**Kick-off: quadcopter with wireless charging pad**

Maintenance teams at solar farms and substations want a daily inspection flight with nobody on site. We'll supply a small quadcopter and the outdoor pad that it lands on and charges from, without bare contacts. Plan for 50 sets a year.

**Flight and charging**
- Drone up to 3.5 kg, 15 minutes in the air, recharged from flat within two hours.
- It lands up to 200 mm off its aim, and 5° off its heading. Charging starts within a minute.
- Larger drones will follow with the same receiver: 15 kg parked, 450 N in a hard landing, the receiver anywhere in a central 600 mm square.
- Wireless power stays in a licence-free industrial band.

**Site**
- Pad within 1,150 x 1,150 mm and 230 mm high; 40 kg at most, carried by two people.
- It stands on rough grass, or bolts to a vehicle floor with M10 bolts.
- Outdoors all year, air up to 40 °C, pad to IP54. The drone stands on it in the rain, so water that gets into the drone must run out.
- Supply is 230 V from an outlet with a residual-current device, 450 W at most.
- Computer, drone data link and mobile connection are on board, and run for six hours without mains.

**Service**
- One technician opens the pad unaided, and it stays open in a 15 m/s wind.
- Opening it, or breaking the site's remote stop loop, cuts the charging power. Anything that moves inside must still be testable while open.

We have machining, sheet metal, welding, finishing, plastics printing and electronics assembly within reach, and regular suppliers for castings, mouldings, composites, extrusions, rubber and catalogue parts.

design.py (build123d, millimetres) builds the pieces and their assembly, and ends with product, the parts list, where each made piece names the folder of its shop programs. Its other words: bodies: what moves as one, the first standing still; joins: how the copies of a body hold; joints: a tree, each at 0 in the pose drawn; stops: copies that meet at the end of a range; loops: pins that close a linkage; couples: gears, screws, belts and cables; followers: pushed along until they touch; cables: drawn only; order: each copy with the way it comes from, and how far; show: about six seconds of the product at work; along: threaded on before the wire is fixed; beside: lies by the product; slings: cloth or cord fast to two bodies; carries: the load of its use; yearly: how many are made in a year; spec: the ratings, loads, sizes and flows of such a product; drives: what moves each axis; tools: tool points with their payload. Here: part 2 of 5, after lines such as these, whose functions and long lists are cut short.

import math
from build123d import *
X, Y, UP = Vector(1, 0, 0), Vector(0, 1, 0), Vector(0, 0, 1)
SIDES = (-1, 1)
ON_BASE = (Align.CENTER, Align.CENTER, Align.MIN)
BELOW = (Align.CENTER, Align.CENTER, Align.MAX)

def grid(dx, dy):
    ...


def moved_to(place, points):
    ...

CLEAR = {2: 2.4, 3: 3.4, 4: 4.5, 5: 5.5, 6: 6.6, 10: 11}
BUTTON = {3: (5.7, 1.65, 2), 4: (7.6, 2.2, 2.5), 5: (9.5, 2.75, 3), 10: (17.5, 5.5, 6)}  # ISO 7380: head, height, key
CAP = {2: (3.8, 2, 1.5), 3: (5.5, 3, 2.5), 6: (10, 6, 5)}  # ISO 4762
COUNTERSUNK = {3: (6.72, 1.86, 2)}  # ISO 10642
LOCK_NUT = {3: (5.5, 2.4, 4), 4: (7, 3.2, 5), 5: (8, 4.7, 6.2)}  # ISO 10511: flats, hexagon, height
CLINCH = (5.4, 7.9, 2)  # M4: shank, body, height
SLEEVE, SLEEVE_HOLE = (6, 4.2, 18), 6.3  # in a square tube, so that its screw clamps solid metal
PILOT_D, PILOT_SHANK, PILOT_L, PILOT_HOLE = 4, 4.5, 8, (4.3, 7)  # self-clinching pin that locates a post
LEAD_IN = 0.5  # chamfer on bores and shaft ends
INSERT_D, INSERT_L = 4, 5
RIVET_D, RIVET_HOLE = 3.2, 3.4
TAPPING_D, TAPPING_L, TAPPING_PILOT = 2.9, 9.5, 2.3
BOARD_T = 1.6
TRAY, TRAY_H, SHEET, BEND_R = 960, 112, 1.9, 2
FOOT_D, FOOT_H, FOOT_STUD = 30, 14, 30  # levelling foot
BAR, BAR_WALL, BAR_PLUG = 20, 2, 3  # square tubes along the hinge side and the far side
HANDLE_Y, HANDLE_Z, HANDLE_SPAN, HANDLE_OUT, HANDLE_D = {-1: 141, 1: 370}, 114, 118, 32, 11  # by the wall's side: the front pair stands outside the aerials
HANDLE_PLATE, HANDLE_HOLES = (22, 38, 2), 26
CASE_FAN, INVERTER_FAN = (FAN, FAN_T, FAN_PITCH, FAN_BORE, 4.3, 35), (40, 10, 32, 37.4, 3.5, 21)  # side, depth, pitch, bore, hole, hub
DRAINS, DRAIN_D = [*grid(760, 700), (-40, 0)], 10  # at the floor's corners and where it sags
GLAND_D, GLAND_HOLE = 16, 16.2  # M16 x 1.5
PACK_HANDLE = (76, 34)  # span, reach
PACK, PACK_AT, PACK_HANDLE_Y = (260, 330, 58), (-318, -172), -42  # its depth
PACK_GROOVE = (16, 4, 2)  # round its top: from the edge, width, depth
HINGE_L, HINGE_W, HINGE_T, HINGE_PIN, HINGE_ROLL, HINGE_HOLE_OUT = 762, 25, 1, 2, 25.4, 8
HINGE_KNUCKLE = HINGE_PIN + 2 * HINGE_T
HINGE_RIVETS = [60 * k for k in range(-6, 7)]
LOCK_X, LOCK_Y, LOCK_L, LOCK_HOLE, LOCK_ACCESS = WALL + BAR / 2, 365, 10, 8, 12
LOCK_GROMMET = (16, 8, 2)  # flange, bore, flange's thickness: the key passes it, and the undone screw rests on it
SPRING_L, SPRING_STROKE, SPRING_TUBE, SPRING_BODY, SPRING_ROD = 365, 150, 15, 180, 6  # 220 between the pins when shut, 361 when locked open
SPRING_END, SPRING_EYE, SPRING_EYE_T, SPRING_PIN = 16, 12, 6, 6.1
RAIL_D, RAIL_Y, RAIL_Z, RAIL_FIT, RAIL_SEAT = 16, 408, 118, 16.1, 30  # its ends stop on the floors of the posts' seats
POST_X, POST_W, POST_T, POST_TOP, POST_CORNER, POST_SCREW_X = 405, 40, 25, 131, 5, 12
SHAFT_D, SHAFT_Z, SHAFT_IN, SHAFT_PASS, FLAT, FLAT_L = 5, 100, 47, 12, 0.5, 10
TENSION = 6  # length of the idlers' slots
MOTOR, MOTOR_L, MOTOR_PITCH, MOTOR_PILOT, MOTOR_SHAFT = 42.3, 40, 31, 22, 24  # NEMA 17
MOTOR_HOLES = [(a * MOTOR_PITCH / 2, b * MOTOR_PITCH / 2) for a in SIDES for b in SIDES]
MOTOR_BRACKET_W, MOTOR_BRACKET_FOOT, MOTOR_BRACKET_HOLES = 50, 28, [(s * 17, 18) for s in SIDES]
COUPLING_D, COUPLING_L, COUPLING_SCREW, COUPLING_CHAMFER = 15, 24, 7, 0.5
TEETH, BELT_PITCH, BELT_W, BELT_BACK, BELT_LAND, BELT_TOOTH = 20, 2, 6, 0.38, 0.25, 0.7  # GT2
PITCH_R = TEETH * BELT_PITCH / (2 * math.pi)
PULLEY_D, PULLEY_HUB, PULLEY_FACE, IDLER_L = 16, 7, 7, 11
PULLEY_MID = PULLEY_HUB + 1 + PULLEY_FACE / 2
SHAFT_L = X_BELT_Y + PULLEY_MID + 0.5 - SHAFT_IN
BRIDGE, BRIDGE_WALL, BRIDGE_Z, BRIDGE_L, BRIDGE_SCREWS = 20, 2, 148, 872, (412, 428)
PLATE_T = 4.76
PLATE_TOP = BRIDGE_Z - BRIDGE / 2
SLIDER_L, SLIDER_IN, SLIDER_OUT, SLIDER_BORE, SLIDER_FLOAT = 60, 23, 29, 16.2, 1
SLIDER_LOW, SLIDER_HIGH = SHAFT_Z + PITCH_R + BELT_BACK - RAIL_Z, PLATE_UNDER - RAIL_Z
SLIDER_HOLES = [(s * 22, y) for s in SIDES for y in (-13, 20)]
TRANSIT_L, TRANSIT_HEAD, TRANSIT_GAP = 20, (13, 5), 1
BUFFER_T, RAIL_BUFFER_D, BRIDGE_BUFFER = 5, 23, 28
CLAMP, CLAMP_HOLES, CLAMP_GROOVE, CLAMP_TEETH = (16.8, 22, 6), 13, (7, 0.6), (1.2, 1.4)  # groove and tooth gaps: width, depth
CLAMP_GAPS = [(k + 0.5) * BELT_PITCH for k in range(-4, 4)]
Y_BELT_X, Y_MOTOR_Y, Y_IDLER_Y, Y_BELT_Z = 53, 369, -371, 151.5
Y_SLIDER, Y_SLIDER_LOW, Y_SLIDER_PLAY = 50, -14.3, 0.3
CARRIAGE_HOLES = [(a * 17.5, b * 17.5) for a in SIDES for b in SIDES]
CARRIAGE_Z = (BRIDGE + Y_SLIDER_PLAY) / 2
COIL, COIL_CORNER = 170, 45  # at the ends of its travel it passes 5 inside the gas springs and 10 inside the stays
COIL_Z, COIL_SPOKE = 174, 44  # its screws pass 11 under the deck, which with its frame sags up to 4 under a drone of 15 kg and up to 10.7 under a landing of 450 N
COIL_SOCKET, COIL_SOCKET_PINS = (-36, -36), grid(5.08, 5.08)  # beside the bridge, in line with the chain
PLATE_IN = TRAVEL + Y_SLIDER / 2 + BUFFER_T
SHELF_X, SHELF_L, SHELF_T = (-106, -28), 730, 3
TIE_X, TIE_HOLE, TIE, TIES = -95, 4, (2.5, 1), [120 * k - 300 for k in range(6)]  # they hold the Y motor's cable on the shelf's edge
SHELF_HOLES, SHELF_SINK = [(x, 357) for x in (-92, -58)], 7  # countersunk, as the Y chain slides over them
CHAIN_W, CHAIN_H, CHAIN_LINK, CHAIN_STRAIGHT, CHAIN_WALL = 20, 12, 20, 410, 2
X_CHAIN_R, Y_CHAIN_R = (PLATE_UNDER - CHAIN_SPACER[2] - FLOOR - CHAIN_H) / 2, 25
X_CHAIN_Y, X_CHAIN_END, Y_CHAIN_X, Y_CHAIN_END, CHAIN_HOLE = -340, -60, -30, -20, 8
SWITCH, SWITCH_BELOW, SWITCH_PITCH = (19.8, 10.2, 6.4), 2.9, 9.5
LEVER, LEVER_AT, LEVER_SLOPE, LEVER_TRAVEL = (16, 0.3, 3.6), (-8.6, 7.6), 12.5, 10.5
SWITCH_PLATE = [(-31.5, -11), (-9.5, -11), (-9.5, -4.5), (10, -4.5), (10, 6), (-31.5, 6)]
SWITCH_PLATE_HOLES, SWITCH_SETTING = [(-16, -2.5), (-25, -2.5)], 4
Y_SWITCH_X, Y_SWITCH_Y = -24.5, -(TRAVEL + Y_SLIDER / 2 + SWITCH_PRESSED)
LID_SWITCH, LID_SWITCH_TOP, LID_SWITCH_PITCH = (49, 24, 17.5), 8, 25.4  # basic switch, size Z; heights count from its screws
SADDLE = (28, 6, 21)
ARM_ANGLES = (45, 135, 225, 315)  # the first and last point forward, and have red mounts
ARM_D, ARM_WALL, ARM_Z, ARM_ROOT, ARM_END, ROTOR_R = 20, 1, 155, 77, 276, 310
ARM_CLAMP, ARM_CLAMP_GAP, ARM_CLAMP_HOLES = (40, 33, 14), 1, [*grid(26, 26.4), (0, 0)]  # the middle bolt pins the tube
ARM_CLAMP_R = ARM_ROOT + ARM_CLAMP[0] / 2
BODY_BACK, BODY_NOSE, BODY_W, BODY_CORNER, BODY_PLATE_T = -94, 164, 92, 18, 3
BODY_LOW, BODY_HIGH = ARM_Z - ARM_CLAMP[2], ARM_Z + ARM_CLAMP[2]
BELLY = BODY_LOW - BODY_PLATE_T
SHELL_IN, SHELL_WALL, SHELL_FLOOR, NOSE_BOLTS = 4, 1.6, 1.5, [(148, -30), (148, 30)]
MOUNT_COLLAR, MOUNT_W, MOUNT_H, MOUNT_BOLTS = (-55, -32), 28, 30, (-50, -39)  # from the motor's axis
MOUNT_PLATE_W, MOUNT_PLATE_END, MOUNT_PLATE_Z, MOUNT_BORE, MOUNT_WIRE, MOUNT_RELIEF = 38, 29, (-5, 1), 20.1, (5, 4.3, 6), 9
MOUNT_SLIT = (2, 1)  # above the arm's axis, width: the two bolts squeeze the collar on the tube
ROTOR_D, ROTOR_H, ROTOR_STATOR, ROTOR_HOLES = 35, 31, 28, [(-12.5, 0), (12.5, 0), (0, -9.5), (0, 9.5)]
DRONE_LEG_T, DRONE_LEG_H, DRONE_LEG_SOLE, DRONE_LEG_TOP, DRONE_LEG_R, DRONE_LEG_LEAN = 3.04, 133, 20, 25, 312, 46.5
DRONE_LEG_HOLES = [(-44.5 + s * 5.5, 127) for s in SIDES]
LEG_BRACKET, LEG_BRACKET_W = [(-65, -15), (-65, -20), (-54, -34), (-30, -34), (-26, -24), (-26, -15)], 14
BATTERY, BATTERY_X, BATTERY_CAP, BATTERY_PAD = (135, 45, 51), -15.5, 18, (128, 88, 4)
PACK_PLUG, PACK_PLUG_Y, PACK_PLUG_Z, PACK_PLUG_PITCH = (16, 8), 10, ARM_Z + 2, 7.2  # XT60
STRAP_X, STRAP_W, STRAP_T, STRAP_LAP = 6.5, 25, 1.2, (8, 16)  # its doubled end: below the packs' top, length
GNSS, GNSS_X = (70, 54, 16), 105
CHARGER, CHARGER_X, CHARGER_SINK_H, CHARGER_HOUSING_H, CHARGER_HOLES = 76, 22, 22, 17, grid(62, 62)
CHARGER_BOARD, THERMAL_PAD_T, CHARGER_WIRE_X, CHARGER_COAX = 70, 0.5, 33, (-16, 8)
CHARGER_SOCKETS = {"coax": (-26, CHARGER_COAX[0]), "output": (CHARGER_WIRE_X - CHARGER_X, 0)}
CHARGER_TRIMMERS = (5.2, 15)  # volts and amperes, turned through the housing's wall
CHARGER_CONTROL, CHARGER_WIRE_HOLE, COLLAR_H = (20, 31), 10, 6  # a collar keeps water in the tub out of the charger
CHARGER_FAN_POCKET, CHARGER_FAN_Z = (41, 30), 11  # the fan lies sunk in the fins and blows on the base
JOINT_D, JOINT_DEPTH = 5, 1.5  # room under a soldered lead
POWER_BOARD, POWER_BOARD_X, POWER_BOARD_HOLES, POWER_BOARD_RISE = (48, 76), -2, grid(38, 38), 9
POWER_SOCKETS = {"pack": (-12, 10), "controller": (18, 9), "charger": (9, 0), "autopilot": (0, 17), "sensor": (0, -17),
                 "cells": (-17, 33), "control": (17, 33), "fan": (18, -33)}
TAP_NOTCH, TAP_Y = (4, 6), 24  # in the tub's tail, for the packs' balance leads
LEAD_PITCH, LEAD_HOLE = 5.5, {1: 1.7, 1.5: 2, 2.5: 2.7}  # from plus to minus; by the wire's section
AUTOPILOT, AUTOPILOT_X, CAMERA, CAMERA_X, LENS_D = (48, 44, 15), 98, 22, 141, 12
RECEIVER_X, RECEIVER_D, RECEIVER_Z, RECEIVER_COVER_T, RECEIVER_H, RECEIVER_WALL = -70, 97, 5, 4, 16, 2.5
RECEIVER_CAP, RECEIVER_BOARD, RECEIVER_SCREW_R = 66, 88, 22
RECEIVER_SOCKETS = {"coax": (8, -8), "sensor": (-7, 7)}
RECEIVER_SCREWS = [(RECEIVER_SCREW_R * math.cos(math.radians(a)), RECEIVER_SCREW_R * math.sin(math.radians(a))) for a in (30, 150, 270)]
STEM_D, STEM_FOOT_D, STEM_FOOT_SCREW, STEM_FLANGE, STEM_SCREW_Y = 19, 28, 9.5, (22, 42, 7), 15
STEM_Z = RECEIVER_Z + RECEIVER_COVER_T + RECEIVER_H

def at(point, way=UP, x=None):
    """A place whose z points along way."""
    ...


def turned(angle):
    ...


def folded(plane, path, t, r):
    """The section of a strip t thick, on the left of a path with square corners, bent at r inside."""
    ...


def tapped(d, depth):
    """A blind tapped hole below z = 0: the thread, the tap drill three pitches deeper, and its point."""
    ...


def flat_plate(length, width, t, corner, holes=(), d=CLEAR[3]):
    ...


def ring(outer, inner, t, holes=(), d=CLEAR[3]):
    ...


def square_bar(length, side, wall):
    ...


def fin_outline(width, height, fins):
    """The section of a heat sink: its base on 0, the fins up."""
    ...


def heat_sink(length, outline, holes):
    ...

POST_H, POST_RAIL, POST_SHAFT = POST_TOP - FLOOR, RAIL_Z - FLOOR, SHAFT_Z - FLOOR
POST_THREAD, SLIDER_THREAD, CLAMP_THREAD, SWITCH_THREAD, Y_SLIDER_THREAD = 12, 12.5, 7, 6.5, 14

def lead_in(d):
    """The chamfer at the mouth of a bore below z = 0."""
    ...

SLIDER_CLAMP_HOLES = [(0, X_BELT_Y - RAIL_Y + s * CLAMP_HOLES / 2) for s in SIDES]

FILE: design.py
def rail_slider(side_play):
    with BuildPart() as slider:
        with BuildSketch(Plane.YZ):
            Polygon((-SLIDER_IN, SLIDER_LOW), (SLIDER_OUT, SLIDER_LOW), (SLIDER_OUT, SLIDER_HIGH), (-SLIDER_IN, SLIDER_HIGH), align=None)
            if side_play:
                SlotCenterToCenter(side_play, SLIDER_BORE, mode=Mode.SUBTRACT)
            else:
                Circle(SLIDER_BORE / 2, mode=Mode.SUBTRACT)
        mouth = extrude(amount=SLIDER_L / 2, both=True).faces().sort_by(Axis.X)[-1]
        chamfer(mouth.inner_wires()[0].edges(), LEAD_IN)
        with Locations(*[(x, y, SLIDER_HIGH) for x, y in SLIDER_HOLES]):
            add(tapped(4, SLIDER_THREAD), mode=Mode.SUBTRACT)
        with Locations(*[at((x, y, SLIDER_LOW), -UP) for x, y in SLIDER_CLAMP_HOLES]):
            add(tapped(3, CLAMP_THREAD), mode=Mode.SUBTRACT)
    return slider.part


def make_guide_slider():
    with BuildPart() as slider:
        add(rail_slider(0))
        with Locations(at((0, -SLIDER_IN, 0), -Y)):
            Hole(2, SLIDER_IN)  # M4 transit screw
    return slider.part


def make_floating_slider():
    return rail_slider(SLIDER_FLOAT)


def make_rail_buffer():
    return ring(RAIL_BUFFER_D, RAIL_D - 0.5, BUFFER_T)  # stretched over the rail


def make_bridge_buffer():
    with BuildPart() as buffer:
        with BuildSketch():
            RectangleRounded(BRIDGE_BUFFER, BRIDGE_BUFFER, 3)
            Rectangle(BRIDGE, BRIDGE, mode=Mode.SUBTRACT)
        extrude(amount=BUFFER_T)
    return buffer.part


def make_cross_shaft():
    """A flat at each end takes the set screw."""
    with BuildPart() as shaft:
        Cylinder(SHAFT_D / 2, SHAFT_L, align=ON_BASE)
        chamfer(shaft.edges().filter_by(GeomType.CIRCLE), LEAD_IN)
        with Locations((0, SHAFT_D / 2, 0), (0, SHAFT_D / 2, SHAFT_L)):
            Box(SHAFT_D, 2 * FLAT, 2 * FLAT_L, mode=Mode.SUBTRACT)
    return shaft.part


def make_coupling():
    with BuildPart() as coupling:
        Cylinder(COUPLING_D / 2, COUPLING_L)
        chamfer(coupling.edges().filter_by(GeomType.CIRCLE), COUPLING_CHAMFER)
        Hole(SHAFT_D / 2 + 0.01)
        with Locations(*[at((0, 0, s * COUPLING_L / 2), UP * s) for s in SIDES]):
            add(lead_in(SHAFT_D + 0.02), mode=Mode.SUBTRACT)
        with Locations(*[at((0, COUPLING_D / 2, s * COUPLING_SCREW), Y) for s in SIDES]):
            Hole(2, COUPLING_D / 2)  # M4 set screws
    return coupling.part


def make_motor_bracket():
    """The motor bears on y = 0; the foot lies under the coupling."""
    with BuildPart() as bracket:
        extrude(folded(Plane.YZ, [(0, POST_SHAFT + MOTOR / 2), (0, 0), (MOTOR_BRACKET_FOOT, 0)], SHEET, BEND_R), amount=MOTOR_BRACKET_W / 2, both=True)
        with Locations(*MOTOR_BRACKET_HOLES):
            Hole(CLEAR[4] / 2)
        with Locations(at((0, 0, POST_SHAFT), Y, X)):
            Hole(MOTOR_PILOT / 2 + 0.15)
            with Locations(*MOTOR_HOLES):
                Hole(CLEAR[3] / 2)
    return bracket.part


def make_belt_clamp():
    """The belt lies in its groove, with eight teeth in the gaps across it."""
    with BuildPart() as clamp:
        add(flat_plate(*CLAMP, 2, [(0, s * CLAMP_HOLES / 2) for s in SIDES]))
        Box(CLAMP[0], *CLAMP_GROOVE, align=ON_BASE, mode=Mode.SUBTRACT)
        with BuildSketch():
            with Locations(*[(x, 0) for x in CLAMP_GAPS]):
                SlotCenterToCenter(CLAMP_GROOVE[0], CLAMP_TEETH[0], rotation=90)
        extrude(amount=CLAMP_TEETH[1], mode=Mode.SUBTRACT)
    return clamp.part


SWITCH_HOLES = [(s * SWITCH_PITCH / 2, 0) for s in SIDES]


def make_switch_plate():
    """A home switch screws to it, and is set in its two slots."""
    with BuildPart() as plate:
        with BuildSketch() as outline:
            Polygon(*SWITCH_PLATE, align=None)
            fillet(outline.vertices(), 2.5)
            with Locations(*SWITCH_PLATE_HOLES):
                SlotCenterToCenter(SWITCH_SETTING, CLEAR[3], rotation=90, mode=Mode.SUBTRACT)
        extrude(amount=PLATE_T)
        with Locations(*SWITCH_HOLES):
            Hole(1)  # M2
    return plate.part


def end_plate_outline(s):
    """The plate at the bridge's end on side s: slider in the middle, shelf to -x, pulley to +x."""
    notch, shoulder, out = Y_SLIDER / 2 + 3, RAIL_Y - POST_T / 2 - 1, RAIL_Y + SLIDER_OUT
    corners = [(SHELF_X[0], 330), (-notch, 330), (-notch, PLATE_IN), (notch, PLATE_IN), (notch, 344), (Y_BELT_X + 25, 344), (Y_BELT_X + 25, shoulder),
               (SLIDER_L / 2, shoulder), (SLIDER_L / 2, out), (-SLIDER_L / 2, out), (-SLIDER_L / 2, shoulder), (SHELF_X[0], shoulder)]
    with BuildSketch() as outline:
        Polygon(*[(x, s * (y - RAIL_Y)) for x, y in corners[::s]], align=None)
        fillet(outline.vertices(), 2.5)
        with Locations(*[(x, s * y) for x, y in SLIDER_HOLES]):
            Circle(CLEAR[4] / 2, mode=Mode.SUBTRACT)
    return outline.sketch


def end_plate_taps(s):
    """Tapped holes by their thread: for the bridge, the shelf and, at the idler's end, the switch and the chain."""
    taps = {4: [(0, s * (y - RAIL_Y)) for y in BRIDGE_SCREWS], 3: [(x, s * (y - RAIL_Y)) for x, y in SHELF_HOLES]}
    if s < 0:
        taps[3] += [(X_CHAIN_END + CHAIN_HOLE, X_CHAIN_Y + RAIL_Y), *moved_to((Y_SWITCH_X, Y_SWITCH_Y + RAIL_Y), SWITCH_PLATE_HOLES)]
    return taps


def end_plate(s):
    with BuildPart() as plate:
        extrude(end_plate_outline(s), amount=PLATE_T, dir=UP)
        for d, points in end_plate_taps(s).items():
            with Locations(*points):
                Hole(d / 2)
    return plate.part


Y_MOTOR_AT = (Y_BELT_X, Y_MOTOR_Y - RAIL_Y)


def make_motor_plate():
    with BuildPart() as plate:
        add(end_plate(1))
        with Locations(Y_MOTOR_AT):
            Hole(MOTOR_PILOT / 2 + 0.15)
            with Locations(*MOTOR_HOLES):
                Hole(CLEAR[3] / 2)
    return plate.part


def make_idler_plate():
    with BuildPart() as plate:
        add(end_plate(-1))
        with BuildSketch():
            with Locations((Y_BELT_X, Y_IDLER_Y + RAIL_Y)):
                SlotCenterToCenter(TENSION, CLEAR[5], rotation=90)
        extrude(amount=PLATE_T, mode=Mode.SUBTRACT)
    return plate.part


def make_bridge_tube():
    with BuildPart() as tube:
        add(square_bar(BRIDGE_L, BRIDGE, BRIDGE_WALL))
        with Locations(*[(0, s * y, BRIDGE / 2) for s in SIDES for y in BRIDGE_SCREWS]):
            CounterBoreHole(CLEAR[4] / 2, SLEEVE_HOLE / 2, BRIDGE_WALL)
    return tube.part


SHELF_MID = sum(SHELF_X) / 2
SHELF_SCREWS = [(x, s * y) for s in SIDES for x, y in SHELF_HOLES]
SHELF_SINKS = [(x - SHELF_MID, y, SHELF_T) for x, y in SHELF_SCREWS]
Y_CHAIN_SCREW = (Y_CHAIN_X - CHAIN_H / 2 - 2 * Y_CHAIN_R, Y_CHAIN_END - CHAIN_HOLE)


def make_chain_shelf():
    with BuildPart() as shelf:
        add(flat_plate(SHELF_X[1] - SHELF_X[0], SHELF_L, SHELF_T, 3, moved_to((-SHELF_MID, 0), [Y_CHAIN_SCREW])))
        with Locations(*SHELF_SINKS):
            CounterSinkHole(CLEAR[3] / 2, SHELF_SINK / 2, counter_sink_angle=90)
        with Locations(*[(TIE_X - SHELF_MID, y) for y in TIES]):
            Hole(TIE_HOLE / 2)
    return shelf.part


def make_carriage_slider():
    with BuildPart() as slider:
        with Locations((0, 0, CARRIAGE_Z)):
            Box(Y_SLIDER, Y_SLIDER, CARRIAGE_Z - Y_SLIDER_LOW, align=BELOW)
        Box(2 * CARRIAGE_Z, Y_SLIDER, 2 * CARRIAGE_Z, mode=Mode.SUBTRACT)
        with Locations(*[(x, y, CARRIAGE_Z) for x, y in CARRIAGE_HOLES]):
            add(tapped(4, Y_SLIDER_THREAD), mode=Mode.SUBTRACT)
    return slider.part


BELT_FACE = Y_BELT_X - PITCH_R - BELT_BACK
CARRIAGE_CLAMP = [at((BELT_FACE, 0, Y_BELT_Z - BRIDGE_Z + s * CLAMP_HOLES / 2), X) for s in SIDES]
CARRIAGE_CHAIN = at((Y_CHAIN_X, Y_CHAIN_END + CHAIN_HOLE, PLATE_TOP + SHELF_T + 0.5 + CHAIN_W / 2 - BRIDGE_Z), -X)


def make_carriage():
    """It closes the slider, takes belt and chain, and carries the coil on four posts with spokes."""
    top, base = COIL_Z - BRIDGE_Z, 5
    with BuildPart() as carriage:
        with Locations((0, 0, CARRIAGE_Z)):
            Box(Y_SLIDER, Y_SLIDER, base, align=ON_BASE)
        with BuildSketch(Plane.XZ):
            low = Y_BELT_Z - BRIDGE_Z - CLAMP[1] / 2
            Polygon((Y_SLIDER / 2, CARRIAGE_Z + base), (Y_SLIDER / 2, CARRIAGE_Z), (BELT_FACE - 10, low), (BELT_FACE, low), (BELT_FACE, CARRIAGE_Z + base), align=None)
        extrude(amount=CLAMP[0] / 2, both=True)
        with Locations((Y_CHAIN_X, Y_CHAIN_END + CHAIN_HOLE, CARRIAGE_Z + base)):
            Box(-Y_CHAIN_X - Y_SLIDER / 2, 2 * CHAIN_HOLE, 18, align=(Align.MIN, Align.CENTER, Align.MAX))
        with BuildSketch(Plane.XY.offset(CARRIAGE_Z)):
            with Locations(*CARRIAGE_HOLES):
                Circle(5)
        extrude(amount=top - CARRIAGE_Z)
        with BuildSketch(Plane.XY.offset(top)):
            with PolarLocations(COIL_SPOKE / 2 + 12, 4, 45):
                SlotOverall(COIL_SPOKE - 24, 8)
        extrude(amount=-5)
        with Locations(*CARRIAGE_HOLES):
            Hole(CLEAR[4] / 2)
        with Locations(*CARRIAGE_CLAMP):
            Hole(INSERT_D / 2, INSERT_L + 2)
        with Locations(CARRIAGE_CHAIN):
            Hole(INSERT_D / 2, INSERT_L)
    return carriage.part


COIL_FEED = (COIL_SOCKET[0], -COIL_SOCKET[1])  # the board is fitted with its parts down


def make_transmit_coil():
    with BuildPart() as board:
        add(flat_plate(COIL, COIL, BOARD_T, COIL_CORNER, CARRIAGE_HOLES, 4.3))
        with Locations(COIL_FEED):
            Hole(0.75)
            with Locations(*COIL_SOCKET_PINS):
                Hole(LEAD_HOLE[1] / 2)
    return board.part


# ---------------------------------------------------------------- Drone

ARM_BOLTS = [(turned(a) * Location((ARM_CLAMP_R + x, y))).position for a in ARM_ANGLES for x, y in ARM_CLAMP_HOLES]
BODY_BOLTS = [(p.X, p.Y) for p in ARM_BOLTS] + NOSE_BOLTS
CHARGER_SCREWS = moved_to((CHARGER_X, 0), CHARGER_HOLES)
STEM_SCREWS = [(RECEIVER_X, s * STEM_SCREW_Y) for s in SIDES]
BELLY_OPENINGS = {CHARGER_WIRE_HOLE: (CHARGER_WIRE_X, 0), LENS_D + 1: (CAMERA_X, 0), 6: (RECEIVER_X - 10, 27), 7: (68, -30)}  # charger's leads, lens, sensor's and fan's lead
BELLY_DRAINS = [(RECEIVER_X - 10, -27), (128, -33), (128, 33)]
GNSS_WIRE = (GNSS_X - 20, 0)  # under the receiver, whose foam tape seals it


def body_outline(inset):
    with BuildSketch() as outline:
        with Locations(((BODY_BACK + BODY_NOSE) / 2, 0)):
            RectangleRounded(BODY_NOSE - BODY_BACK - 2 * inset, BODY_W - 2 * inset, BODY_CORNER - inset)
    return outline.sketch


def body_plate(holes, openings):
    with BuildPart() as plate:
        with BuildSketch() as outline:
            add(body_outline(0))
            for angle in ARM_ANGLES[:2]:
                RectangleRounded(2 * ARM_ROOT + 2 * ARM_CLAMP[0], ARM_CLAMP[1], 2, rotation=angle)
            fillet([v for v in outline.vertices() if abs(abs(v.Y) - BODY_W / 2) < 0.01 and abs(v.X) < ARM_ROOT - 2], 2.5)
            with Locations(*BODY_BOLTS, *holes):
                Circle(1.6, mode=Mode.SUBTRACT)
            for d, point in openings.items():
                with Locations(point):
                    Circle(d / 2, mode=Mode.SUBTRACT)
        extrude(amount=BODY_PLATE_T)
    return plate.part


def make_top_plate():
    return body_plate([], {8: GNSS_WIRE})


def make_bottom_plate():
    return body_plate(CHARGER_SCREWS + STEM_SCREWS + BELLY_DRAINS, BELLY_OPENINGS)


POWER_BOARD_SCREWS = moved_to((POWER_BOARD_X, 0), POWER_BOARD_HOLES)


def make_body_shell():
    """The tub between the plates that holds the electronics."""
    height = BODY_HIGH - BODY_LOW
    with BuildPart() as shell:
        extrude(body_outline(SHELL_IN), amount=height)
        extrude(body_outline(SHELL_IN + SHELL_WALL).moved(Location((0, 0, SHELL_FLOOR))), amount=height, mode=Mode.SUBTRACT)
        with Locations(*NOSE_BOLTS):
            Cylinder(4, height, align=ON_BASE)
        with Locations(*POWER_BOARD_SCREWS):
            Cylinder(3.5, POWER_BOARD_RISE, align=ON_BASE)
            Hole(TAPPING_PILOT / 2)
        with Locations((CHARGER_WIRE_X, 0)):
            Cylinder(CHARGER_WIRE_HOLE / 2 + SHELL_WALL, SHELL_FLOOR + COLLAR_H, align=ON_BASE)
        with Locations(*NOSE_BOLTS, *CHARGER_SCREWS, *STEM_SCREWS, *BELLY_DRAINS):
            Hole(CLEAR[3] / 2)
        for d, point in BELLY_OPENINGS.items():
            with Locations(point):
                Hole(d / 2)
        with Locations(*[turned(a) * at((ARM_ROOT - 18, 0, height / 2), X) for a in ARM_ANGLES]):
            Hole(5, 10)  # motor leads
        with Locations(*[(BODY_BACK + SHELL_IN, s * PACK_PLUG_Y, PACK_PLUG_Z - BODY_LOW) for s in SIDES]):
            Box(4 * SHELL_WALL, PACK_PLUG[0] + 0.2, PACK_PLUG[1] + 0.2, mode=Mode.SUBTRACT)  # the packs' sockets
        with Locations(*[(BODY_BACK + SHELL_IN, s * TAP_Y, height) for s in SIDES]):
            Box(4 * SHELL_WALL, *TAP_NOTCH, align=BELOW, mode=Mode.SUBTRACT)
    return shell.part


ARM_HOLES = [ARM_CLAMP_R - ARM_ROOT, *[ROTOR_R + x - ARM_ROOT for x in MOUNT_BOLTS]]


def make_arm():
    with BuildPart() as arm:
        with BuildSketch(Plane.YZ):
            Circle(ARM_D / 2)
            Circle(ARM_D / 2 - ARM_WALL, mode=Mode.SUBTRACT)
        extrude(amount=ARM_END - ARM_ROOT)
        with Locations(*[(x, 0) for x in ARM_HOLES]):
            Hole(1.6)
    return arm.part


def make_arm_clamp():
    """Slit on one side, where the bolts squeeze it on the tube."""
    length, width, half = ARM_CLAMP
    with BuildPart() as clamp:
        Box(length, width, 2 * half)
        fillet(clamp.edges().filter_by(Axis.Z), 2)
        with Locations(at((0, 0, 0), X)):
            Hole(MOUNT_BORE / 2)
        with Locations(*[at((s * length / 2, 0, 0), X * s) for s in SIDES]):
            add(lead_in(MOUNT_BORE), mode=Mode.SUBTRACT)
        Box(length, width, ARM_CLAMP_GAP, align=(Align.CENTER, Align.MIN, Align.CENTER), mode=Mode.SUBTRACT)
        with Locations(*ARM_CLAMP_HOLES):
            Hole(CLEAR[3] / 2)
    return clamp.part


def mount_outline():
    back, front = MOUNT_COLLAR
    w, r = MOUNT_W / 2, MOUNT_PLATE_W / 2
    end = MOUNT_PLATE_END - r
    with BuildSketch() as outline:
        with BuildLine():
            FilletPolyline((back, w), (front + 4, w), (-12, r), (end, r), radius=10)
            ThreePointArc((end, r), (MOUNT_PLATE_END, 0), (end, -r))
            FilletPolyline((end, -r), (-12, -r), (front + 4, -w), (back, -w), radius=10)
            Line((back, -w), (back, w))
        make_face()
    return outline.sketch


MOUNT_SOCKET = ARM_END - ROTOR_R - MOUNT_COLLAR[0]


def make_motor_mount():
    with BuildPart() as mount:
        extrude(mount_outline(), amount=MOUNT_H / 2, both=True)
        for z, align in zip(MOUNT_PLATE_Z, (Align.MAX, Align.MIN)):
            with Locations((MOUNT_COLLAR[1], 0, z)):
                Box(100, 2 * MOUNT_PLATE_W, MOUNT_H, align=(Align.MIN, Align.CENTER, align), mode=Mode.SUBTRACT)
        with Locations(at((MOUNT_COLLAR[0], 0, 0), -X)):
            Hole(MOUNT_BORE / 2, MOUNT_SOCKET)
            add(lead_in(MOUNT_BORE), mode=Mode.SUBTRACT)
        with Locations((MOUNT_COLLAR[0], 0, MOUNT_SLIT[0])):
            Box(MOUNT_SOCKET, MOUNT_PLATE_W, MOUNT_SLIT[1], align=(Align.MIN, Align.CENTER, Align.MIN), mode=Mode.SUBTRACT)
        with Locations(at((MOUNT_COLLAR[1], *MOUNT_WIRE[:2]), X)):
            Hole(MOUNT_WIRE[2] / 2, 4)
        with Locations(*ROTOR_HOLES, *[(x, 0) for x in MOUNT_BOLTS]):
            Hole(1.6)
        Hole(MOUNT_RELIEF / 2)  # under the shaft's end
    return mount.part


LEG_BOLTS = [(DRONE_LEG_R - ROTOR_R + x, z - ARM_Z) for x, z in DRONE_LEG_HOLES]


def make_leg_bracket():
    with BuildPart() as bracket:
        with BuildSketch(Plane.XZ):
            Polygon(*LEG_BRACKET, align=None)
            with Locations(*LEG_BOLTS):
                Circle(1.6, mode=Mode.SUBTRACT)
        extrude(amount=LEG_BRACKET_W / 2, both=True)
        with Locations((0, 0, DRONE_LEG_H - ARM_Z)):
            Box(200, DRONE_LEG_T + 0.1, 30, align=BELOW, mode=Mode.SUBTRACT)
        with Locations(*[(x, 0, -MOUNT_H / 2) for x in MOUNT_BOLTS]):
            Hole(INSERT_D / 2, INSERT_L + 1)
    return bracket.part


def make_drone_leg():
    with BuildPart() as leg:
        with BuildSketch() as outline:
            Polygon((-DRONE_LEG_SOLE / 2, 0), (DRONE_LEG_SOLE / 2, 0), (DRONE_LEG_SOLE / 2, 12), (DRONE_LEG_TOP / 2 - DRONE_LEG_LEAN, DRONE_LEG_H),
                    (-DRONE_LEG_TOP / 2 - DRONE_LEG_LEAN, DRONE_LEG_H), (-DRONE_LEG_SOLE / 2, 12), align=None)
            fillet(outline.vertices().group_by(Axis.Y)[1], 12)
            fillet(outline.vertices().group_by(Axis.Y)[0], 2)
            with Locations(*DRONE_LEG_HOLES):
                Circle(1.6, mode=Mode.SUBTRACT)
        extrude(amount=DRONE_LEG_T)
    return leg.part


def make_battery_pad():
    return flat_plate(*BATTERY_PAD, 5)


def lead_pairs(*middles):
    return [(x, y - s * LEAD_PITCH / 2) for x, y in middles for s in SIDES]


PACK_LEADS = lead_pairs(*[(POWER_SOCKETS["pack"][0], s * POWER_SOCKETS["pack"][1]) for s in SIDES])
LOAD_LEADS = lead_pairs(*grid(*[2 * v for v in POWER_SOCKETS["controller"]]), POWER_SOCKETS["charger"])


def make_power_board():
    with BuildPart() as board:
        add(flat_plate(*POWER_BOARD, BOARD_T, 3, POWER_BOARD_HOLES, 3.2))
        for d, points in ((LEAD_HOLE[2.5], PACK_LEADS), (LEAD_HOLE[1.5], LOAD_LEADS)):
            with Locations(*points):
                Hole(d / 2)
    return board.part


CHARGER_SINK_OUTLINE = fin_outline(CHARGER, CHARGER_SINK_H, 7)
CHARGER_LEADS = lead_pairs(*CHARGER_SOCKETS.values())
CHARGER_SINK_POCKETS = [(x, -y) for x, y in CHARGER_LEADS]  # its fins point down
CHARGER_FAN_HOLES = grid(INVERTER_FAN[2], INVERTER_FAN[2])


def make_charger_heat_sink():
    with BuildPart() as sink:
        add(heat_sink(CHARGER, CHARGER_SINK_OUTLINE, CHARGER_HOLES + CHARGER_FAN_HOLES))
        with Locations((0, 0, CHARGER_FAN_Z)):
            Box(*CHARGER_FAN_POCKET, CHARGER_SINK_H, align=ON_BASE, mode=Mode.SUBTRACT)
        with Locations(*CHARGER_SINK_POCKETS):
            Cylinder(JOINT_D / 2, JOINT_DEPTH, align=ON_BASE, mode=Mode.SUBTRACT)
            with Locations((0, 0, JOINT_DEPTH)):
                Cone(JOINT_D / 2, 0, 0.3 * JOINT_D, align=ON_BASE, mode=Mode.SUBTRACT)
    return sink.part


def make_thermal_pad():
    with BuildPart() as pad:
        add(flat_plate(CHARGER_BOARD, CHARGER_BOARD, THERMAL_PAD_T, 3, CHARGER_HOLES))
        with Locations(*CHARGER_LEADS):
            Hole(JOINT_D / 2 - 0.5)
    return pad.part


def make_charger_board():
    with BuildPart() as board:
        add(flat_plate(CHARGER_BOARD, CHARGER_BOARD, BOARD_T, 3, CHARGER_HOLES, 3.2))
        with Locations(*CHARGER_LEADS):
            Hole(LEAD_HOLE[1] / 2)
    return board.part


def make_charger_housing():
    """Its posts press the board on the heat sink; the strap passes through the recess in its top."""
    with BuildPart() as housing:
        add(flat_plate(CHARGER, CHARGER, CHARGER_HOUSING_H, 3))
        Box(CHARGER - 4, CHARGER - 4, CHARGER_HOUSING_H - 3, align=ON_BASE, mode=Mode.SUBTRACT)
        with Locations(*[(x, y, THERMAL_PAD_T + BOARD_T) for x, y in CHARGER_HOLES]):
            Cylinder(3.5, CHARGER_HOUSING_H - 3, align=ON_BASE)
            Hole(CLEAR[3] / 2)
        with Locations((STRAP_X - CHARGER_X, 0, CHARGER_HOUSING_H)):
            Box(STRAP_W + 0.6, CHARGER, STRAP_T + 0.3, align=BELOW, mode=Mode.SUBTRACT)
        with Locations((CHARGER_WIRE_X - CHARGER_X, 0)):
            Hole(CHARGER_WIRE_HOLE / 2)
        with Locations(at((-CHARGER / 2, *CHARGER_COAX), X)):
            Hole(2.75, 3)
        with Locations(*[(s * CHARGER / 2, 0) for s in SIDES]):
            Box(6, 8, 1.5, align=ON_BASE, mode=Mode.SUBTRACT)  # drains
        with Locations(*[at((x, -CHARGER / 2, THERMAL_PAD_T + BOARD_T + 2.5), Y) for x in CHARGER_TRIMMERS]):
            Hole(2, 3)
    return housing.part


def make_receiver_post():
    height = BELLY - STEM_Z
    with BuildPart() as post:
        with BuildSketch(Plane.XZ):
            Polygon((0, 0), (STEM_FOOT_D / 2, 0), (STEM_FOOT_D / 2, 4), (STEM_D / 2, 16), (STEM_D / 2, height), (0, height), align=None)
        revolve(axis=Axis.Z)
        with BuildSketch(Plane.XY.offset(height)):
            SlotOverall(STEM_FLANGE[1], STEM_FLANGE[0], rotation=90)
        extrude(amount=-STEM_FLANGE[2])
        Hole(STEM_D / 2 - 3)
        with Locations(*[(0, s * STEM_SCREW_Y, height) for s in SIDES]):
            Hole(INSERT_D / 2, STEM_FLANGE[2])
        with Locations(*[(s * STEM_FOOT_SCREW, 0) for s in SIDES]):
            Hole(TAPPING_PILOT / 2, TAPPING_L - 1.5)
    return post.part


RECEIVER_PORTS = [turned(a) * at((RECEIVER_CAP / 2, 0, 10.5), X) for a in (-45, 135)]  # coaxial cable, sensor lead


def make_receiver_housing():
    r, cap, t = RECEIVER_D / 2, RECEIVER_CAP / 2, RECEIVER_WALL
    with BuildPart() as housing:
        with BuildSketch(Plane.XZ):
            Polygon((r - t, 0), (r, 0), (r, 4), (r - 4, 6.5), (cap, 7.5), (cap, RECEIVER_H - 1.5), (cap - 1.5, RECEIVER_H), (0, RECEIVER_H),
                    (0, RECEIVER_H - t), (cap - t, RECEIVER_H - t), (cap - t, 5), (r - 4, 4), (r - t, 3), align=None)
        revolve(axis=Axis.Z)
        with Locations(*[(x, y, BOARD_T) for x, y in RECEIVER_SCREWS]):
            Cylinder(3.5, RECEIVER_H - BOARD_T - 1, align=ON_BASE)
            Hole(TAPPING_PILOT / 2, TAPPING_L - 1)
        with Locations(*[(s * STEM_FOOT_SCREW, 0) for s in SIDES]):
            Hole(1.6)
        with Locations(*RECEIVER_PORTS):
            Hole(2.6, t + 1)
    return housing.part


def make_receiver_cover():
    with BuildPart() as cover:
        Cylinder(RECEIVER_D / 2, RECEIVER_COVER_T, align=ON_BASE)
        chamfer(cover.edges().sort_by(Axis.Z)[0], 2)
        with Locations(*[at((x, y, 0), -UP) for x, y in RECEIVER_SCREWS]):
            CounterBoreHole(1.6, 3.2, 2.5)
        with Locations((*RECEIVER_SOCKETS["coax"], RECEIVER_COVER_T)):
            Hole((LEAD_PITCH + JOINT_D) / 2, JOINT_DEPTH)
    return cover.part


def make_receive_coil():
    with BuildPart() as board:
        add(ring(RECEIVER_BOARD, 0, BOARD_T, RECEIVER_SCREWS, 3.2))
        with Locations(*lead_pairs(RECEIVER_SOCKETS["coax"])):
            Hole(LEAD_HOLE[1] / 2)
    return board.part


# ---------------------------------------------------------------- Bought: fasteners

def make_screw(d, length, cap=False):
    """ISO 7380 button head, or ISO 4762 cap screw."""
    head, height, key = CAP[d] if cap else BUTTON[d]
    with BuildPart() as screw:
        with BuildSketch(Plane.XZ):
            with BuildLine():
                Polyline((0.6 * key, height), (0, height), (0, -length), (0.4 * d, -length), (d / 2, 0.1 * d - length), (d / 2, 0), (head / 2, 0), (head / 2, 0.15 * height))
                if cap:
                    Polyline((head / 2, 0.15 * height), (head / 2, height), (0.6 * key, height))
                else:
                    SagittaArc((head / 2, 0.15 * height), (0.6 * key, height), -0.13 * height)
            make_face()
        revolve(axis=Axis.Z)
        with BuildSketch(Plane.XY.offset(height)):
            RegularPolygon(key / 2, 6, major_radius=False)
        extrude(amount=-0.6 * height, mode=Mode.SUBTRACT)
    return screw.part

def make_countersunk_screw(d, length):
    """ISO 10642, below the top of its head."""
    head, height, key = COUNTERSUNK[d]
    with BuildPart() as screw:
        with BuildSketch(Plane.XZ):
            Polygon((0, 0), (0, -length), (0.4 * d, -length), (d / 2, 0.1 * d - length), (d / 2, -height), (head / 2, 0), align=None)
        revolve(axis=Axis.Z)
        with BuildSketch():
            RegularPolygon(key / 2, 6, major_radius=False)
        extrude(amount=-0.6 * height, mode=Mode.SUBTRACT)
    return screw.part


def make_tapping_screw():
    with BuildPart() as screw:
        Cylinder(2.75, 2.4, align=ON_BASE)
        fillet(screw.edges().sort_by(Axis.Z)[-1], 1)
        Cylinder(TAPPING_D / 2, TAPPING_L - 2.3, align=BELOW)
        with Locations((0, 0, 2.3 - TAPPING_L)):
            Cone(0.3, TAPPING_D / 2, 2.3, align=BELOW)
        with Locations((0, 0, 2.4)):
            Box(3, 0.7, 2.4, mode=Mode.SUBTRACT)
            Box(0.7, 3, 2.4, mode=Mode.SUBTRACT)
    return screw.part


def make_set_screw(d, length):
    with BuildPart() as screw:
        Cylinder(d / 2, length, align=BELOW)
        chamfer(screw.edges().sort_by(Axis.Z)[0], 0.12 * d)
        with BuildSketch():
            RegularPolygon(d / 4, 6, major_radius=False)
        extrude(amount=-0.4 * length, mode=Mode.SUBTRACT)
    return screw.part


def make_panel_nut(flats, d, height):
    with BuildPart() as nut:
        with BuildSketch():
            RegularPolygon(flats / 2, 6, major_radius=False)
            Circle(d / 2, mode=Mode.SUBTRACT)
        extrude(amount=height)
    return nut.part


def make_transit_screw():
    with BuildPart() as screw:
        Cylinder(TRANSIT_HEAD[0] / 2, TRANSIT_HEAD[1], align=ON_BASE)
        with PolarLocations(TRANSIT_HEAD[0] / 2, 12):
            Hole(0.6)  # its grip
        Cylinder(2, TRANSIT_L, align=BELOW)
    return screw.part


def make_pilot_pin():
    with BuildPart() as pin:
        Cylinder(PILOT_D / 2, PILOT_L, align=ON_BASE)
        chamfer(pin.edges().sort_by(Axis.Z)[-1], 2 * LEAD_IN)
        Cylinder(PILOT_SHANK / 2, SHEET, align=ON_BASE)
    return pin.part


def make_cable_tie():
    """Round the shelf's edge, at x = 0, and the cable that lies on it; its head stands over the hole."""
    (width, t), inside = TIE, TIE_X - SHELF_X[0] - TIE_HOLE / 2 + 0.5
    with BuildPart() as tie:
        with BuildSketch(Plane.XZ) as loop:
            Rectangle(inside, SHELF_T + 4, align=Align.MIN)
            fillet(loop.vertices().group_by(Axis.Y)[-1], 3.5)
            opening = loop.sketch_local
            offset(amount=t)
            add(opening, mode=Mode.SUBTRACT)
        extrude(amount=width / 2, both=True)
        with Locations((inside, 0, SHELF_T)):
            Box(3.5, 4.5, 4, align=(Align.MIN, Align.CENTER, Align.MIN))
    return tie.part


def make_lock_nut(d):
    flats, hexagon, height = LOCK_NUT[d]
    with BuildPart() as nut:
        with BuildSketch():
            RegularPolygon(flats / 2, 6, major_radius=False)
        extrude(amount=hexagon)
        Cylinder(0.47 * flats, height, align=ON_BASE)
        Hole(d / 2)
    return nut.part


def make_clinch_nut():
    shank, body, height = CLINCH
    with BuildPart() as nut:
        Cylinder(body / 2, height, align=ON_BASE)
        Cylinder(shank / 2, 0.9, align=BELOW)
        Hole(2)
    return nut.part


def make_insert():
    with BuildPart() as insert:
        Cylinder(INSERT_D / 2, INSERT_L, align=BELOW)
        Hole(1.5)
    return insert.part


def make_rivet(grip):
    """A blind rivet as set."""
    r = RIVET_D / 2
    with BuildPart() as rivet:
        with BuildSketch(Plane.XZ):
            Polygon((0, 0.4), (0, -grip - 3.6), (r, -grip - 3.4), (2.3, -grip - 1.2), (2.3, -grip), (r, -grip), (r, 0), (3.25, 0), (3.25, 0.4), (2.1, 1), (1, 1.2), (1, 0.4), align=None)
        revolve(axis=Axis.Z)
    return rivet.part


def make_ring_terminal():
    with BuildPart() as terminal:
        add(ring(8, 4.3, 0.8))
        with Locations((-6, 0)):
            Box(7, 4, 0.8, align=ON_BASE)
        with Locations(at((-14, 0, 2.2), X)):
            Cylinder(2.2, 10)
    return terminal.part


# ---------------------------------------------------------------- Bought: fittings of the case

def make_foot():
    with BuildPart() as foot:
        Cone(FOOT_D / 2, FOOT_D / 2 - 2, FOOT_H / 2, align=ON_BASE)
        with BuildSketch():
            RegularPolygon(8.5, 6, major_radius=False)
        extrude(amount=FOOT_H)
        Cylinder(5, FOOT_H + FOOT_STUD, align=ON_BASE)
    return foot.part


def make_handle():
    end = HANDLE_SPAN / 2
    with BuildPart() as handle:
        with BuildLine(Plane.XZ) as bow:
            FilletPolyline((-end, 0), (-end, HANDLE_OUT), (end, HANDLE_OUT), (end, 0), radius=HANDLE_OUT - 5)
        with BuildSketch():
            with Locations((-end, 0)):
                Circle(HANDLE_D / 2)
        sweep(path=bow.line)
        with Locations((-end, 0), (end, 0)):
            add(flat_plate(*HANDLE_PLATE, 3, [(0, s * HANDLE_HOLES / 2) for s in SIDES], CLEAR[5]))
    return handle.part


def hinge_leaf(side, first, pin):
    with BuildPart() as leaf:
        with Locations((side * HINGE_W / 4, 0)):
            Box(HINGE_W / 2, HINGE_L, HINGE_T, align=ON_BASE)
        with Locations(at((0, 0, HINGE_KNUCKLE / 2), Y)):
            Cylinder(HINGE_KNUCKLE / 2, HINGE_L)
        with Locations(*[(side * 0.15, (k + 0.5) * HINGE_ROLL - HINGE_L / 2, HINGE_KNUCKLE / 2) for k in range(first, round(HINGE_L / HINGE_ROLL), 2)]):
            Box(HINGE_KNUCKLE + 0.3, HINGE_ROLL + 0.2, HINGE_KNUCKLE + 0.1, mode=Mode.SUBTRACT)
        with Locations(*[(side * HINGE_HOLE_OUT, y) for y in HINGE_RIVETS]):
            Hole(RIVET_HOLE / 2)
        with Locations(at((0, 0, HINGE_KNUCKLE / 2), Y)):
            Cylinder(HINGE_PIN / 2 + (0 if pin else 0.03), HINGE_L, mode=Mode.ADD if pin else Mode.SUBTRACT)
    return leaf.part


def make_gland():
    with BuildPart() as gland:
        with BuildSketch():
            RegularPolygon(9.5, 6, major_radius=False)
        extrude(amount=16)
        Cylinder(9, 23, align=ON_BASE)
        fillet(gland.edges().sort_by(Axis.Z)[-1], 4)
        Cylinder(GLAND_D / 2, 8, align=BELOW)
        Hole(4)
    return gland.part


def make_drain():
    """Flush with the floor; the water leaves sideways under it."""
    with BuildPart() as drain:
        Cylinder(DRAIN_D / 2, SHEET, align=ON_BASE)
        Cylinder(DRAIN_D / 2 + 3, 6, align=BELOW)
        with Locations((0, 0, SHEET)):
            Hole(DRAIN_D / 2 - 1.5, SHEET + 4.5)
        with Locations((0, 0, -3.6)):
            Box(2 * DRAIN_D, 5, 0.9, align=BELOW, mode=Mode.SUBTRACT)
    return drain.part


def make_lock_grommet():
    flange, bore, t = LOCK_GROMMET
    with BuildPart() as grommet:
        with Locations((0, 0, t / 2), (0, 0, -BAR_WALL - t / 2)):
            Cylinder(flange / 2, t)
        fillet(grommet.edges().filter_by(GeomType.CIRCLE), 0.4 * t)
        Cylinder(LOCK_ACCESS / 2, BAR_WALL, align=BELOW)
        Hole(bore / 2)
    return grommet.part


def make_fan_frame(side, depth, pitch, bore, hole, hub):
    """The air leaves through the struts, on z = 0."""
    with BuildPart() as frame:
        with Locations((0, 0, 0), (0, 0, depth - 4)):
            add(flat_plate(side, side, 4, 3.5, grid(pitch, pitch), hole))
        Cylinder(side / 2 - 0.2, depth, align=ON_BASE)
        Hole(bore / 2)
        Cylinder(hub / 2, 2, align=ON_BASE)
        Box(side - 1, 4, 2, align=ON_BASE)
        Box(4, side - 1, 2, align=ON_BASE)
        Cylinder(hub / 8, 0.6 * depth, align=ON_BASE)  # bearing tube
    return frame.part


def make_fan_rotor(side, depth, pitch, bore, hole, hub):
    blade = (bore - hub) / 2
    with BuildPart() as rotor:
        with Locations((0, 0, 2.4)):
            Cylinder(hub / 2, depth - 3, align=ON_BASE)
        with Locations((0, 0, depth / 2 + 0.9)):
            with PolarLocations(hub / 2 + blade / 2 - 1.5, 7):
                Box(blade, 0.8 * depth, 1, rotation=(50, 0, 0))
        Cylinder(hub / 8 + 0.05, 0.6 * depth + 0.1, align=ON_BASE, mode=Mode.SUBTRACT)
    return rotor.part


def spring_eye():
    """At the origin, with its neck along +x."""
    with BuildPart() as eye:
        Cylinder(SPRING_EYE / 2, SPRING_EYE_T)
        Box(SPRING_END - 3, 0.8 * SPRING_EYE, SPRING_EYE_T, align=(Align.MIN, Align.CENTER, Align.CENTER))
        with Locations(at((SPRING_END, 0, 0), X)):
            Cylinder(0.45 * SPRING_EYE, 3, align=BELOW)
        Hole(SPRING_PIN / 2)
    return eye.part


def make_gas_spring_tube():
    with BuildPart() as tube:
        with Locations(at((SPRING_END, 0, 0), X)):
            Cylinder(SPRING_TUBE / 2, SPRING_BODY, align=ON_BASE)
        fillet(tube.faces().sort_by(Axis.X)[0].edges(), 0.2 * SPRING_TUBE)
        fillet(tube.faces().sort_by(Axis.X)[-1].edges(), 0.1 * SPRING_TUBE)
        with Locations(at((SPRING_END + SPRING_BODY - 0.6 * SPRING_TUBE, 0, 0), X)):
            Torus(SPRING_TUBE / 2 + 0.6, 1.2, mode=Mode.SUBTRACT)  # the groove rolled in to hold the rod's guide
        with Locations(at((SPRING_END + SPRING_BODY, 0, 0), X)):
            Hole(SPRING_ROD / 2 + 0.1, SPRING_BODY - 6)
        add(spring_eye())
    return tube.part


def make_gas_spring_rod():
    """As it stands when the spring is extended, its eye at SPRING_L."""
    with BuildPart() as rod:
        with Locations(at((SPRING_L - SPRING_END, 0, 0), X)):
            Cylinder(SPRING_ROD / 2, SPRING_L - 2 * SPRING_END - 8 - SPRING_STROKE, align=BELOW)
        with Locations(Location((SPRING_L, 0, 0)) * turned(180)):
            add(spring_eye())
    return rod.part


def make_bar_plug():
    inside = BAR - 2 * BAR_WALL
    with BuildPart() as plug:
        add(flat_plate(BAR, BAR, BAR_PLUG, 1))
        fillet(plug.faces().sort_by(Axis.Z)[-1].edges(), 0.8)
        Box(inside - 2.4, inside - 2.4, 11, align=BELOW)
        with Locations(*[(0, 0, -2.4 * k) for k in range(1, 5)]):
            add(flat_plate(inside + 0.08, inside + 0.08, 0.9, 0.5))  # ribs, 18 wide when free, folded over in the tube
        Box(inside - 4.8, inside - 4.8, 11, align=BELOW, mode=Mode.SUBTRACT)
    return plug.part


def make_saddle():
    """Cables pass through it along y."""
    width, depth, height = SADDLE
    with BuildPart() as saddle:
        add(flat_plate(width, width, 1.5, 3))
        with BuildSketch(Plane.XZ):
            with Locations((0, height / 2)):
                RectangleRounded(width, height, 3)
                RectangleRounded(width - 4, height - 3, 2, mode=Mode.SUBTRACT)
        extrude(amount=depth / 2, both=True)
    return saddle.part


def make_standby_case():
    length, width, height = PACK
    with BuildPart() as case:
        add(flat_plate(length, width, height, 35))
        fillet(case.edges().filter_by(Plane.XY), 10)
        with Locations((0, 0, height / 2 - 3)):
            add(flat_plate(length + 8, width + 8, 6, 39))  # the seam's flange
        with BuildSketch(Plane.XY.offset(height)):
            for inset, mode in ((PACK_GROOVE[0], Mode.ADD), (sum(PACK_GROOVE[:2]), Mode.SUBTRACT)):
                RectangleRounded(length - 2 * inset, width - 2 * inset, 35 - inset, mode=mode)
        extrude(amount=-PACK_GROOVE[2], mode=Mode.SUBTRACT)
        with Locations(*[(-length / 2, PACK_HANDLE_Y + s * PACK_HANDLE[0] / 2, height / 2) for s in SIDES]):
            Box(24, 18, 22)
    return case.part


def make_standby_handle():
    end, reach = PACK_HANDLE[0] / 2, PACK_HANDLE[1]
    with BuildPart() as handle:
        with BuildLine() as bow:
            FilletPolyline((0, -end), (-reach, -end), (-reach, end), (0, end), radius=reach - 3)
        with BuildSketch(Plane.YZ):
            with Locations((-end, 0)):
                RectangleRounded(16, 22, 5)
        sweep(path=bow.line)
    return handle.part


# ---------------------------------------------------------------- Bought: drive parts

def make_stepper(through):
    """NEMA 17; through: its shaft comes out at both ends."""
    with BuildPart() as motor:
        Box(MOTOR, MOTOR, MOTOR_L, align=BELOW)
        chamfer(motor.edges().filter_by(Axis.Z), 4.5)
        Cylinder(MOTOR_PILOT / 2, 2, align=ON_BASE)
        with Locations((0, -MOTOR / 2, 6 - MOTOR_L)):
            Box(16, 12, 9)  # socket
        with Locations(*MOTOR_HOLES):
            Hole(1.5, 4.5)
        Hole(SHAFT_D / 2 + 0.03, MOTOR_L if through else MOTOR_L - 4)
    return motor.part


def make_stepper_shaft(through):
    back = MOTOR_L + MOTOR_SHAFT if through else MOTOR_L - 4.1
    with BuildPart() as shaft:
        with Locations((0, 0, MOTOR_SHAFT)):
            Cylinder(SHAFT_D / 2, MOTOR_SHAFT + back, align=BELOW)
        chamfer(shaft.edges().filter_by(GeomType.CIRCLE), 0.3)
        with Locations(*[(0, SHAFT_D / 2, z) for z in (MOTOR_SHAFT - 7.5, 7.5 - back)[:1 + through]]):
            Box(SHAFT_D, 2 * FLAT, 15, mode=Mode.SUBTRACT)  # flats
    return shaft.part


def toothed_wheel():
    with BuildPart() as wheel:
        with BuildSketch():
            Circle(PITCH_R - BELT_LAND - 0.01)
            with PolarLocations(PITCH_R - BELT_LAND, TEETH):
                Polygon((0.3, 0.7), (-0.75, 0.45), (-0.75, -0.45), (0.3, -0.7), align=None, mode=Mode.SUBTRACT)
        extrude(amount=PULLEY_FACE / 2, both=True)
        with Locations(*[(0, 0, s * (PULLEY_FACE + 1) / 2) for s in SIDES]):
            Cylinder(PULLEY_D / 2, 1)
    return wheel.part


def make_pulley():
    with BuildPart() as pulley:
        Cylinder(PULLEY_D / 2, PULLEY_HUB, align=ON_BASE)
        with Locations((0, 0, PULLEY_MID)):
            add(toothed_wheel())
        Hole(SHAFT_D / 2)
        with Locations(*[at(way * PULLEY_D / 2 + UP * PULLEY_HUB / 2, way) for way in (X, Y)]):
            Hole(1.5, PULLEY_D / 2)
    return pulley.part


def make_idler_wheel():
    with BuildPart() as wheel:
        add(toothed_wheel())
        Hole(4.03)
    return wheel.part


def make_belt(centres):
    """GT2 round two pulleys, at the origin and at x = centres."""
    wrap = math.pi * PITCH_R

    def point(s, h):
        s %= 2 * (centres + wrap)
        way, s = (1, s) if s < centres + wrap else (-1, s - centres - wrap)
        turn, r = max(s - centres, 0) / PITCH_R, PITCH_R + h
        return centres / 2 + way * (min(s, centres) - centres / 2 + r * math.sin(turn)), way * r * math.cos(turn)

    tooth = [(-0.58, -BELT_LAND), (-0.3, -BELT_LAND - BELT_TOOTH), (0.3, -BELT_LAND - BELT_TOOTH), (0.58, -BELT_LAND)]
    inside = [point(k * BELT_PITCH + u, h) for k in range(round(2 * centres / BELT_PITCH) + TEETH) for u, h in tooth]
    with BuildSketch() as back:
        with Locations((centres / 2, 0)):
            SlotCenterToCenter(centres, 2 * (PITCH_R + BELT_BACK))
    section = Face(back.face().outer_wire(), [Wire.make_polygon(inside)])
    return Solid.extrude(section.translate((0, 0, -BELT_W / 2)), (0, 0, BELT_W))


def make_drag_chain(shift, radius, foot):
    """Its fixed end starts at the origin and its moving end at x = shift; both run along +x to the bend. foot: it lies on its side."""
    centre, h = (CHAIN_STRAIGHT + shift) / 2, CHAIN_H / 2
    links = [Location((x, 0)) for x in range(2 * CHAIN_LINK, int(centre), CHAIN_LINK)]
    links += [Location((shift + x, 2 * radius)) for x in range(2 * CHAIN_LINK, int(centre - shift), CHAIN_LINK)]
    links += [Location((centre, radius)) * turned(a) * Location((0, -radius)) for a in (30, 90, 150)]
    with BuildPart() as chain:
        with BuildSketch(Plane.XY.offset(-CHAIN_W / 2), Plane.XY.offset(CHAIN_W / 2 - CHAIN_WALL)):
            with BuildLine():
                Polyline((centre, -h), (0, -h), (0, h), (centre, h))
                Polyline((centre, 2 * radius - h), (shift, 2 * radius - h), (shift, 2 * radius + h), (centre, 2 * radius + h))
                for r in (radius - h, radius + h):
                    CenterArc((centre, radius), r, -90, 180)
            make_face()
        extrude(amount=CHAIN_WALL, dir=UP)
        with Locations(*[link * Location((0, s * (h - 1.1))) for link in links for s in SIDES]):
            Box(7, 1.4, CHAIN_W - 1)  # cross bars
        ends = [(CHAIN_HOLE, CHAIN_WALL / 2 - h), (shift + CHAIN_HOLE, 2 * radius + h - CHAIN_WALL / 2)]
        with Locations(*ends):
            Box(2 * CHAIN_HOLE, CHAIN_WALL, CHAIN_W)
        with Locations(*[at((x, y, 0), Y) for x, y in ends[foot:]]):
            Hole(CLEAR[3] / 2, CHAIN_WALL)
        if foot:
            with Locations((-CHAIN_HOLE, 0, CHAIN_W / 2 + 0.5)):
                Box(2 * CHAIN_HOLE + 4, CHAIN_H, CHAIN_WALL, align=BELOW)
                Hole(CLEAR[3] / 2)
    return chain.part


def make_switch():
    length, height, thick = SWITCH
    with BuildPart() as case:
        with Locations((0, height / 2 - SWITCH_BELOW)):
            Box(length, height, thick, align=ON_BASE)
        with Locations(*[(x, -SWITCH_BELOW - 3, thick / 2) for x in (-8, 0.8, 8)]):
            Box(0.5, 6.8, 3.2)  # terminals
        with Locations(*SWITCH_HOLES):
            Hole(1.18)
        with Locations((*LEVER_AT, thick / 2)):
            Cylinder(0.65, LEVER[2] + 0.2, mode=Mode.SUBTRACT)  # the lever's seat
    return case.part


def make_switch_lever():
    """Its hinge is the z axis."""
    with BuildPart() as lever:
        Cylinder(0.6, LEVER[2])
        Box(*LEVER, align=(Align.MIN, Align.CENTER, Align.CENTER))
    return lever.part


# ---------------------------------------------------------------- Bought: electrics

LID_SWITCH_HOLES = [(s * LID_SWITCH_PITCH / 2, 0) for s in SIDES]
